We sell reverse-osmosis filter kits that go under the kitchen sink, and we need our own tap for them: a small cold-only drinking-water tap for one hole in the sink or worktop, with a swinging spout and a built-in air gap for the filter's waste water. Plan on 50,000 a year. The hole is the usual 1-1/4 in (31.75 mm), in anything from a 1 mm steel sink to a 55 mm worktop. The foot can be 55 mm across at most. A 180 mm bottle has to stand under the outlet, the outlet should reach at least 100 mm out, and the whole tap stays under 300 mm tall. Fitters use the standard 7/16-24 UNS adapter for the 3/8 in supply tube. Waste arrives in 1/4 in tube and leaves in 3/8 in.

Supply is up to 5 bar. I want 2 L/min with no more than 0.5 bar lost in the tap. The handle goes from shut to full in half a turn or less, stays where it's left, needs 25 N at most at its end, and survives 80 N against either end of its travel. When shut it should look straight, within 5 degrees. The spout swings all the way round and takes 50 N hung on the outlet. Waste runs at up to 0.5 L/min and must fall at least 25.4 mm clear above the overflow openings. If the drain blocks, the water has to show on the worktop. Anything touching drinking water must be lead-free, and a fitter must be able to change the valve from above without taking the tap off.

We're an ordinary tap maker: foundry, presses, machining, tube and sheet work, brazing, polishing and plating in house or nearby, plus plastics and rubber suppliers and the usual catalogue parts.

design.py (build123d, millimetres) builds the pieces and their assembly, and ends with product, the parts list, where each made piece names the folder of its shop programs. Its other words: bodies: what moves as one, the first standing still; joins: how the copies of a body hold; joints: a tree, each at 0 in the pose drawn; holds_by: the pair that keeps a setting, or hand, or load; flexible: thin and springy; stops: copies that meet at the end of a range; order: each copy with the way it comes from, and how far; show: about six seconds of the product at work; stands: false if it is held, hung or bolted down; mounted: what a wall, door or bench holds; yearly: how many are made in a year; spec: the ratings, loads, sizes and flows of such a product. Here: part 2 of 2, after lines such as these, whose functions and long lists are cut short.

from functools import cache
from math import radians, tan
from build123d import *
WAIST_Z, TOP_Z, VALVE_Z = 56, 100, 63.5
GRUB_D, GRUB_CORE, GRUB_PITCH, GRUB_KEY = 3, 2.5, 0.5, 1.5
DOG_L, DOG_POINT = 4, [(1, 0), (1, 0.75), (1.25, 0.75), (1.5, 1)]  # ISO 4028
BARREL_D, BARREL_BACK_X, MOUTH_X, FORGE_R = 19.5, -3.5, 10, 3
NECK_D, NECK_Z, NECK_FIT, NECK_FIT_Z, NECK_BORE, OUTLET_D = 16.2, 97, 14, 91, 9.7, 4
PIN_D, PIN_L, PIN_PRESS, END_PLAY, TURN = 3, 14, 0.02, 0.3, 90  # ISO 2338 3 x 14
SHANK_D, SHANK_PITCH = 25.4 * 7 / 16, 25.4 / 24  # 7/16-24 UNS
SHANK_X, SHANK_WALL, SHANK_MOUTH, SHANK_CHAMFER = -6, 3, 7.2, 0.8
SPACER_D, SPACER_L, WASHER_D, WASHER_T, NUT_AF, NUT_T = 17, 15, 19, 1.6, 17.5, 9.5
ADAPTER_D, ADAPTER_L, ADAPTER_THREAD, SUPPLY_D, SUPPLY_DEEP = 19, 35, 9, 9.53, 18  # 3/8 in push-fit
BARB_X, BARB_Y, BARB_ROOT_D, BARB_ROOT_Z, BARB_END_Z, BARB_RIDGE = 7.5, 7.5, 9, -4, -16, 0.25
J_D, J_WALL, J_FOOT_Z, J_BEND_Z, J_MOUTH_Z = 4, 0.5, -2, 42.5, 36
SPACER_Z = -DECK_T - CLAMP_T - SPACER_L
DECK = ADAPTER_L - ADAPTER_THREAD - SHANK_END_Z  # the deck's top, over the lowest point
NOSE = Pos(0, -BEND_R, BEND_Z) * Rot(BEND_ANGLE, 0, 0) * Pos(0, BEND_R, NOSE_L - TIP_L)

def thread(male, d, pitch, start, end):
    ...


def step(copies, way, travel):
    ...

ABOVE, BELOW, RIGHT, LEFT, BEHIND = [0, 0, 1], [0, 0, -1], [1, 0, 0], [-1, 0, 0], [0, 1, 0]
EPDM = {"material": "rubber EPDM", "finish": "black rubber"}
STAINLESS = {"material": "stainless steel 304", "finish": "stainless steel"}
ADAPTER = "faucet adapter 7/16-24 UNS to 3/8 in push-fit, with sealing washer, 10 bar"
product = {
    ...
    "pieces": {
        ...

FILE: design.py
        "Spout screw": {"bought": f"set screw ISO 4028 M{GRUB_D} x {DOG_L}, dog point, stainless, with thread lock patch", "grams": 0.1, **STAINLESS,
                        "threads": [thread(True, GRUB_D, GRUB_PITCH, [0, 0, DOG_POINT[-1][1]], [0, 0, DOG_L])]},
        "Circlip": {"bought": "shaft circlip DIN 471 11 x 1, groove 10.5 x 1.1, stainless", "material": "stainless spring steel 301",
                    "finish": "stainless steel", "grams": 0.5, "flexible": True},
        "Mounting nut": {"bought": "hexagon nut 7/16-24 UNS, 11/16 in across flats, brass", "material": "brass", "finish": "brass", "grams": 13,
                         "threads": [thread(False, SHANK_D, SHANK_PITCH, [0, 0, 0], [0, 0, NUT_T])]},
        "Small washer": {"bought": "flat washer AN960-C716, 11.5 x 19 x 1.6", "grams": 2.3, **STAINLESS},
        "Push-fit adapter": {"bought": ADAPTER, "material": "acetal (POM)", "finish": "grey plastic", "grams": 9,
                             "threads": [thread(False, SHANK_D, SHANK_PITCH, [0, 0, 0], [0, 0, -ADAPTER_THREAD - 1])]},
        "Adapter seal": {"bought": ADAPTER, "grams": 0.2, **EPDM},
    },
    "bodies": {  # the moving disc follows the lever with about 7 degrees of backlash
        "body": ["Body-1"],
        "lever": ["Lever-1", "Lever screw-1", "Spline insert-1", "Stem-1", "Stem O-ring-1", "Stem O-ring-2", "Stop pin-1", "Drive disc-1", "Moving disc-1"],
        "spout": ["Spout-1"],
    },
    # The housing is screwed in dry (15 N m), the shank with a thread lock for drinking water (5 N m); only their threads are listed
    "joins": [["Stop pin-1", "Stem-1", "press"], ["J-tube seal-1", "Air gap cup-1", "press"], ["J-tube-1", "J-tube seal-1", "press"],
              ["Deck gasket-1", "Air gap cup-1", "press"]],
    "joints": [
        {"name": "valve", "type": "hinge", "on": "body", "moves": "lever", "at": [MOUTH_X, 0, DECK + VALVE_Z], "axis": RIGHT, "range": [0, TURN],
         "holds_by": ["Stem O-ring-1", "Valve housing-1"]},
        {"name": "swivel", "type": "hinge", "on": "body", "moves": "spout", "at": [0, 0, DECK + NECK_Z], "axis": ABOVE,
         "holds_by": ["Spout O-ring-1", "Spout-1"]},
    ],
    "stops": [{"joint": "valve", "at": at, "between": ["Stop pin-1", "Valve housing-1"]} for at in (0, TURN)],
    "order": [
        {"group": "stem", "steps": [{"put": ["Stem-1"]}, step("Thrust washer-1", RIGHT, 45), step("Stem O-ring-1, Stem O-ring-2", RIGHT, 40)]},
        {"group": "cartridge", "steps": [
            {"put": ["Valve housing-1"]}, step("@stem", LEFT, 55), step("Stop pin-1", ABOVE, 20), step("Drive disc-1", LEFT, 15),
            step("Moving disc-1", LEFT, 15), step("Fixed disc-1", LEFT, 15), step("Seat washer-1", LEFT, 15), step("Housing O-ring-1", LEFT, 20)]},
        {"group": "shank", "steps": [{"put": ["Shank-1"]}, step("Shank O-ring-1", ABOVE, 10)]},
        {"group": "air gap", "steps": [{"put": ["Air gap cup-1"]}, step("J-tube seal-1", ABOVE, 15), step("J-tube-1", ABOVE, 20), step("Collar O-ring-1", ABOVE, 10)]},
        {"put": ["Waterway-1"]}, step("Spout O-ring-1, Spout O-ring-2", ABOVE, 25), step("@shank", BELOW, 25), step("Base ring-1", BELOW, 140),
        step("Body-1", ABOVE, 95), step("@cartridge", RIGHT, 45), step("Body screw-1", BEHIND, 15),
        step("Spline insert-1", RIGHT, 25), step("Lever-1", RIGHT, 25), step("Lever screw-1", BELOW, 15),
        step("@air gap", BELOW, 160), step("Circlip-1", BELOW, 110), step("Spout-1", ABOVE, 30), step("Spout screw-1", BEHIND, 15),
        step("Deck gasket-1", BELOW, 110), step("Clamp washer-1", BELOW, 85), step("Spacer-1", BELOW, 80), step("Small washer-1", BELOW, 65),
        step("Mounting nut-1", BELOW, 65), step("Push-fit adapter-1, Adapter seal-1", BELOW, 15),
    ],
    "show": [{"move": {"swivel": -45}, "seconds": 1.2}, {"move": {"valve": TURN}, "seconds": 1.8},
             {"move": {"valve": 0}, "seconds": 1.8}, {"move": {"swivel": 0}, "seconds": 1.2}],
    "stands": False,
    # The nut (2 N m) clamps the deck between these; the deck and the three tubes belong to the sink and the filter and are left out
    "mounted": ["Base ring-1", "Deck gasket-1", "Clamp washer-1"],

    "spec": {
        "loads": [{"in": "Waterway-1", "bar": 5.5}, {"joint": "valve", "newtons": 100},
                  {"on": "Shank-1", "newtons": 900, "way": BELOW, "at": [SHANK_X, 0, DECK + SPACER_Z]},
                  {"on": "Spout-1", "newtons": 63, "way": BELOW, "at": (Pos(0, 0, DECK) * NOSE).position}],
        "mates": [["Shank-1", "7/16-24"]],
        "flows": [
            {"of": "drinking water", "bar": 5.5, "in": [SHANK_X, 0, SUPPLY_DEEP / 2], "out": (Pos(0, 0, DECK) * NOSE).position,
             "open": {"valve": TURN}, "shut": {"valve": 0}, "bore": 3},
            # Brine, as far as the J-tube's mouth; from there it falls freely into the cup and its drain
            {"of": "water", "bar": 0, "in": [BARB_X, BARB_Y, DECK + BARB_END_Z + 1], "out": [BARB_X, -BARB_Y, DECK + J_MOUTH_Z + 1], "bore": 2},
        ],
    },
}
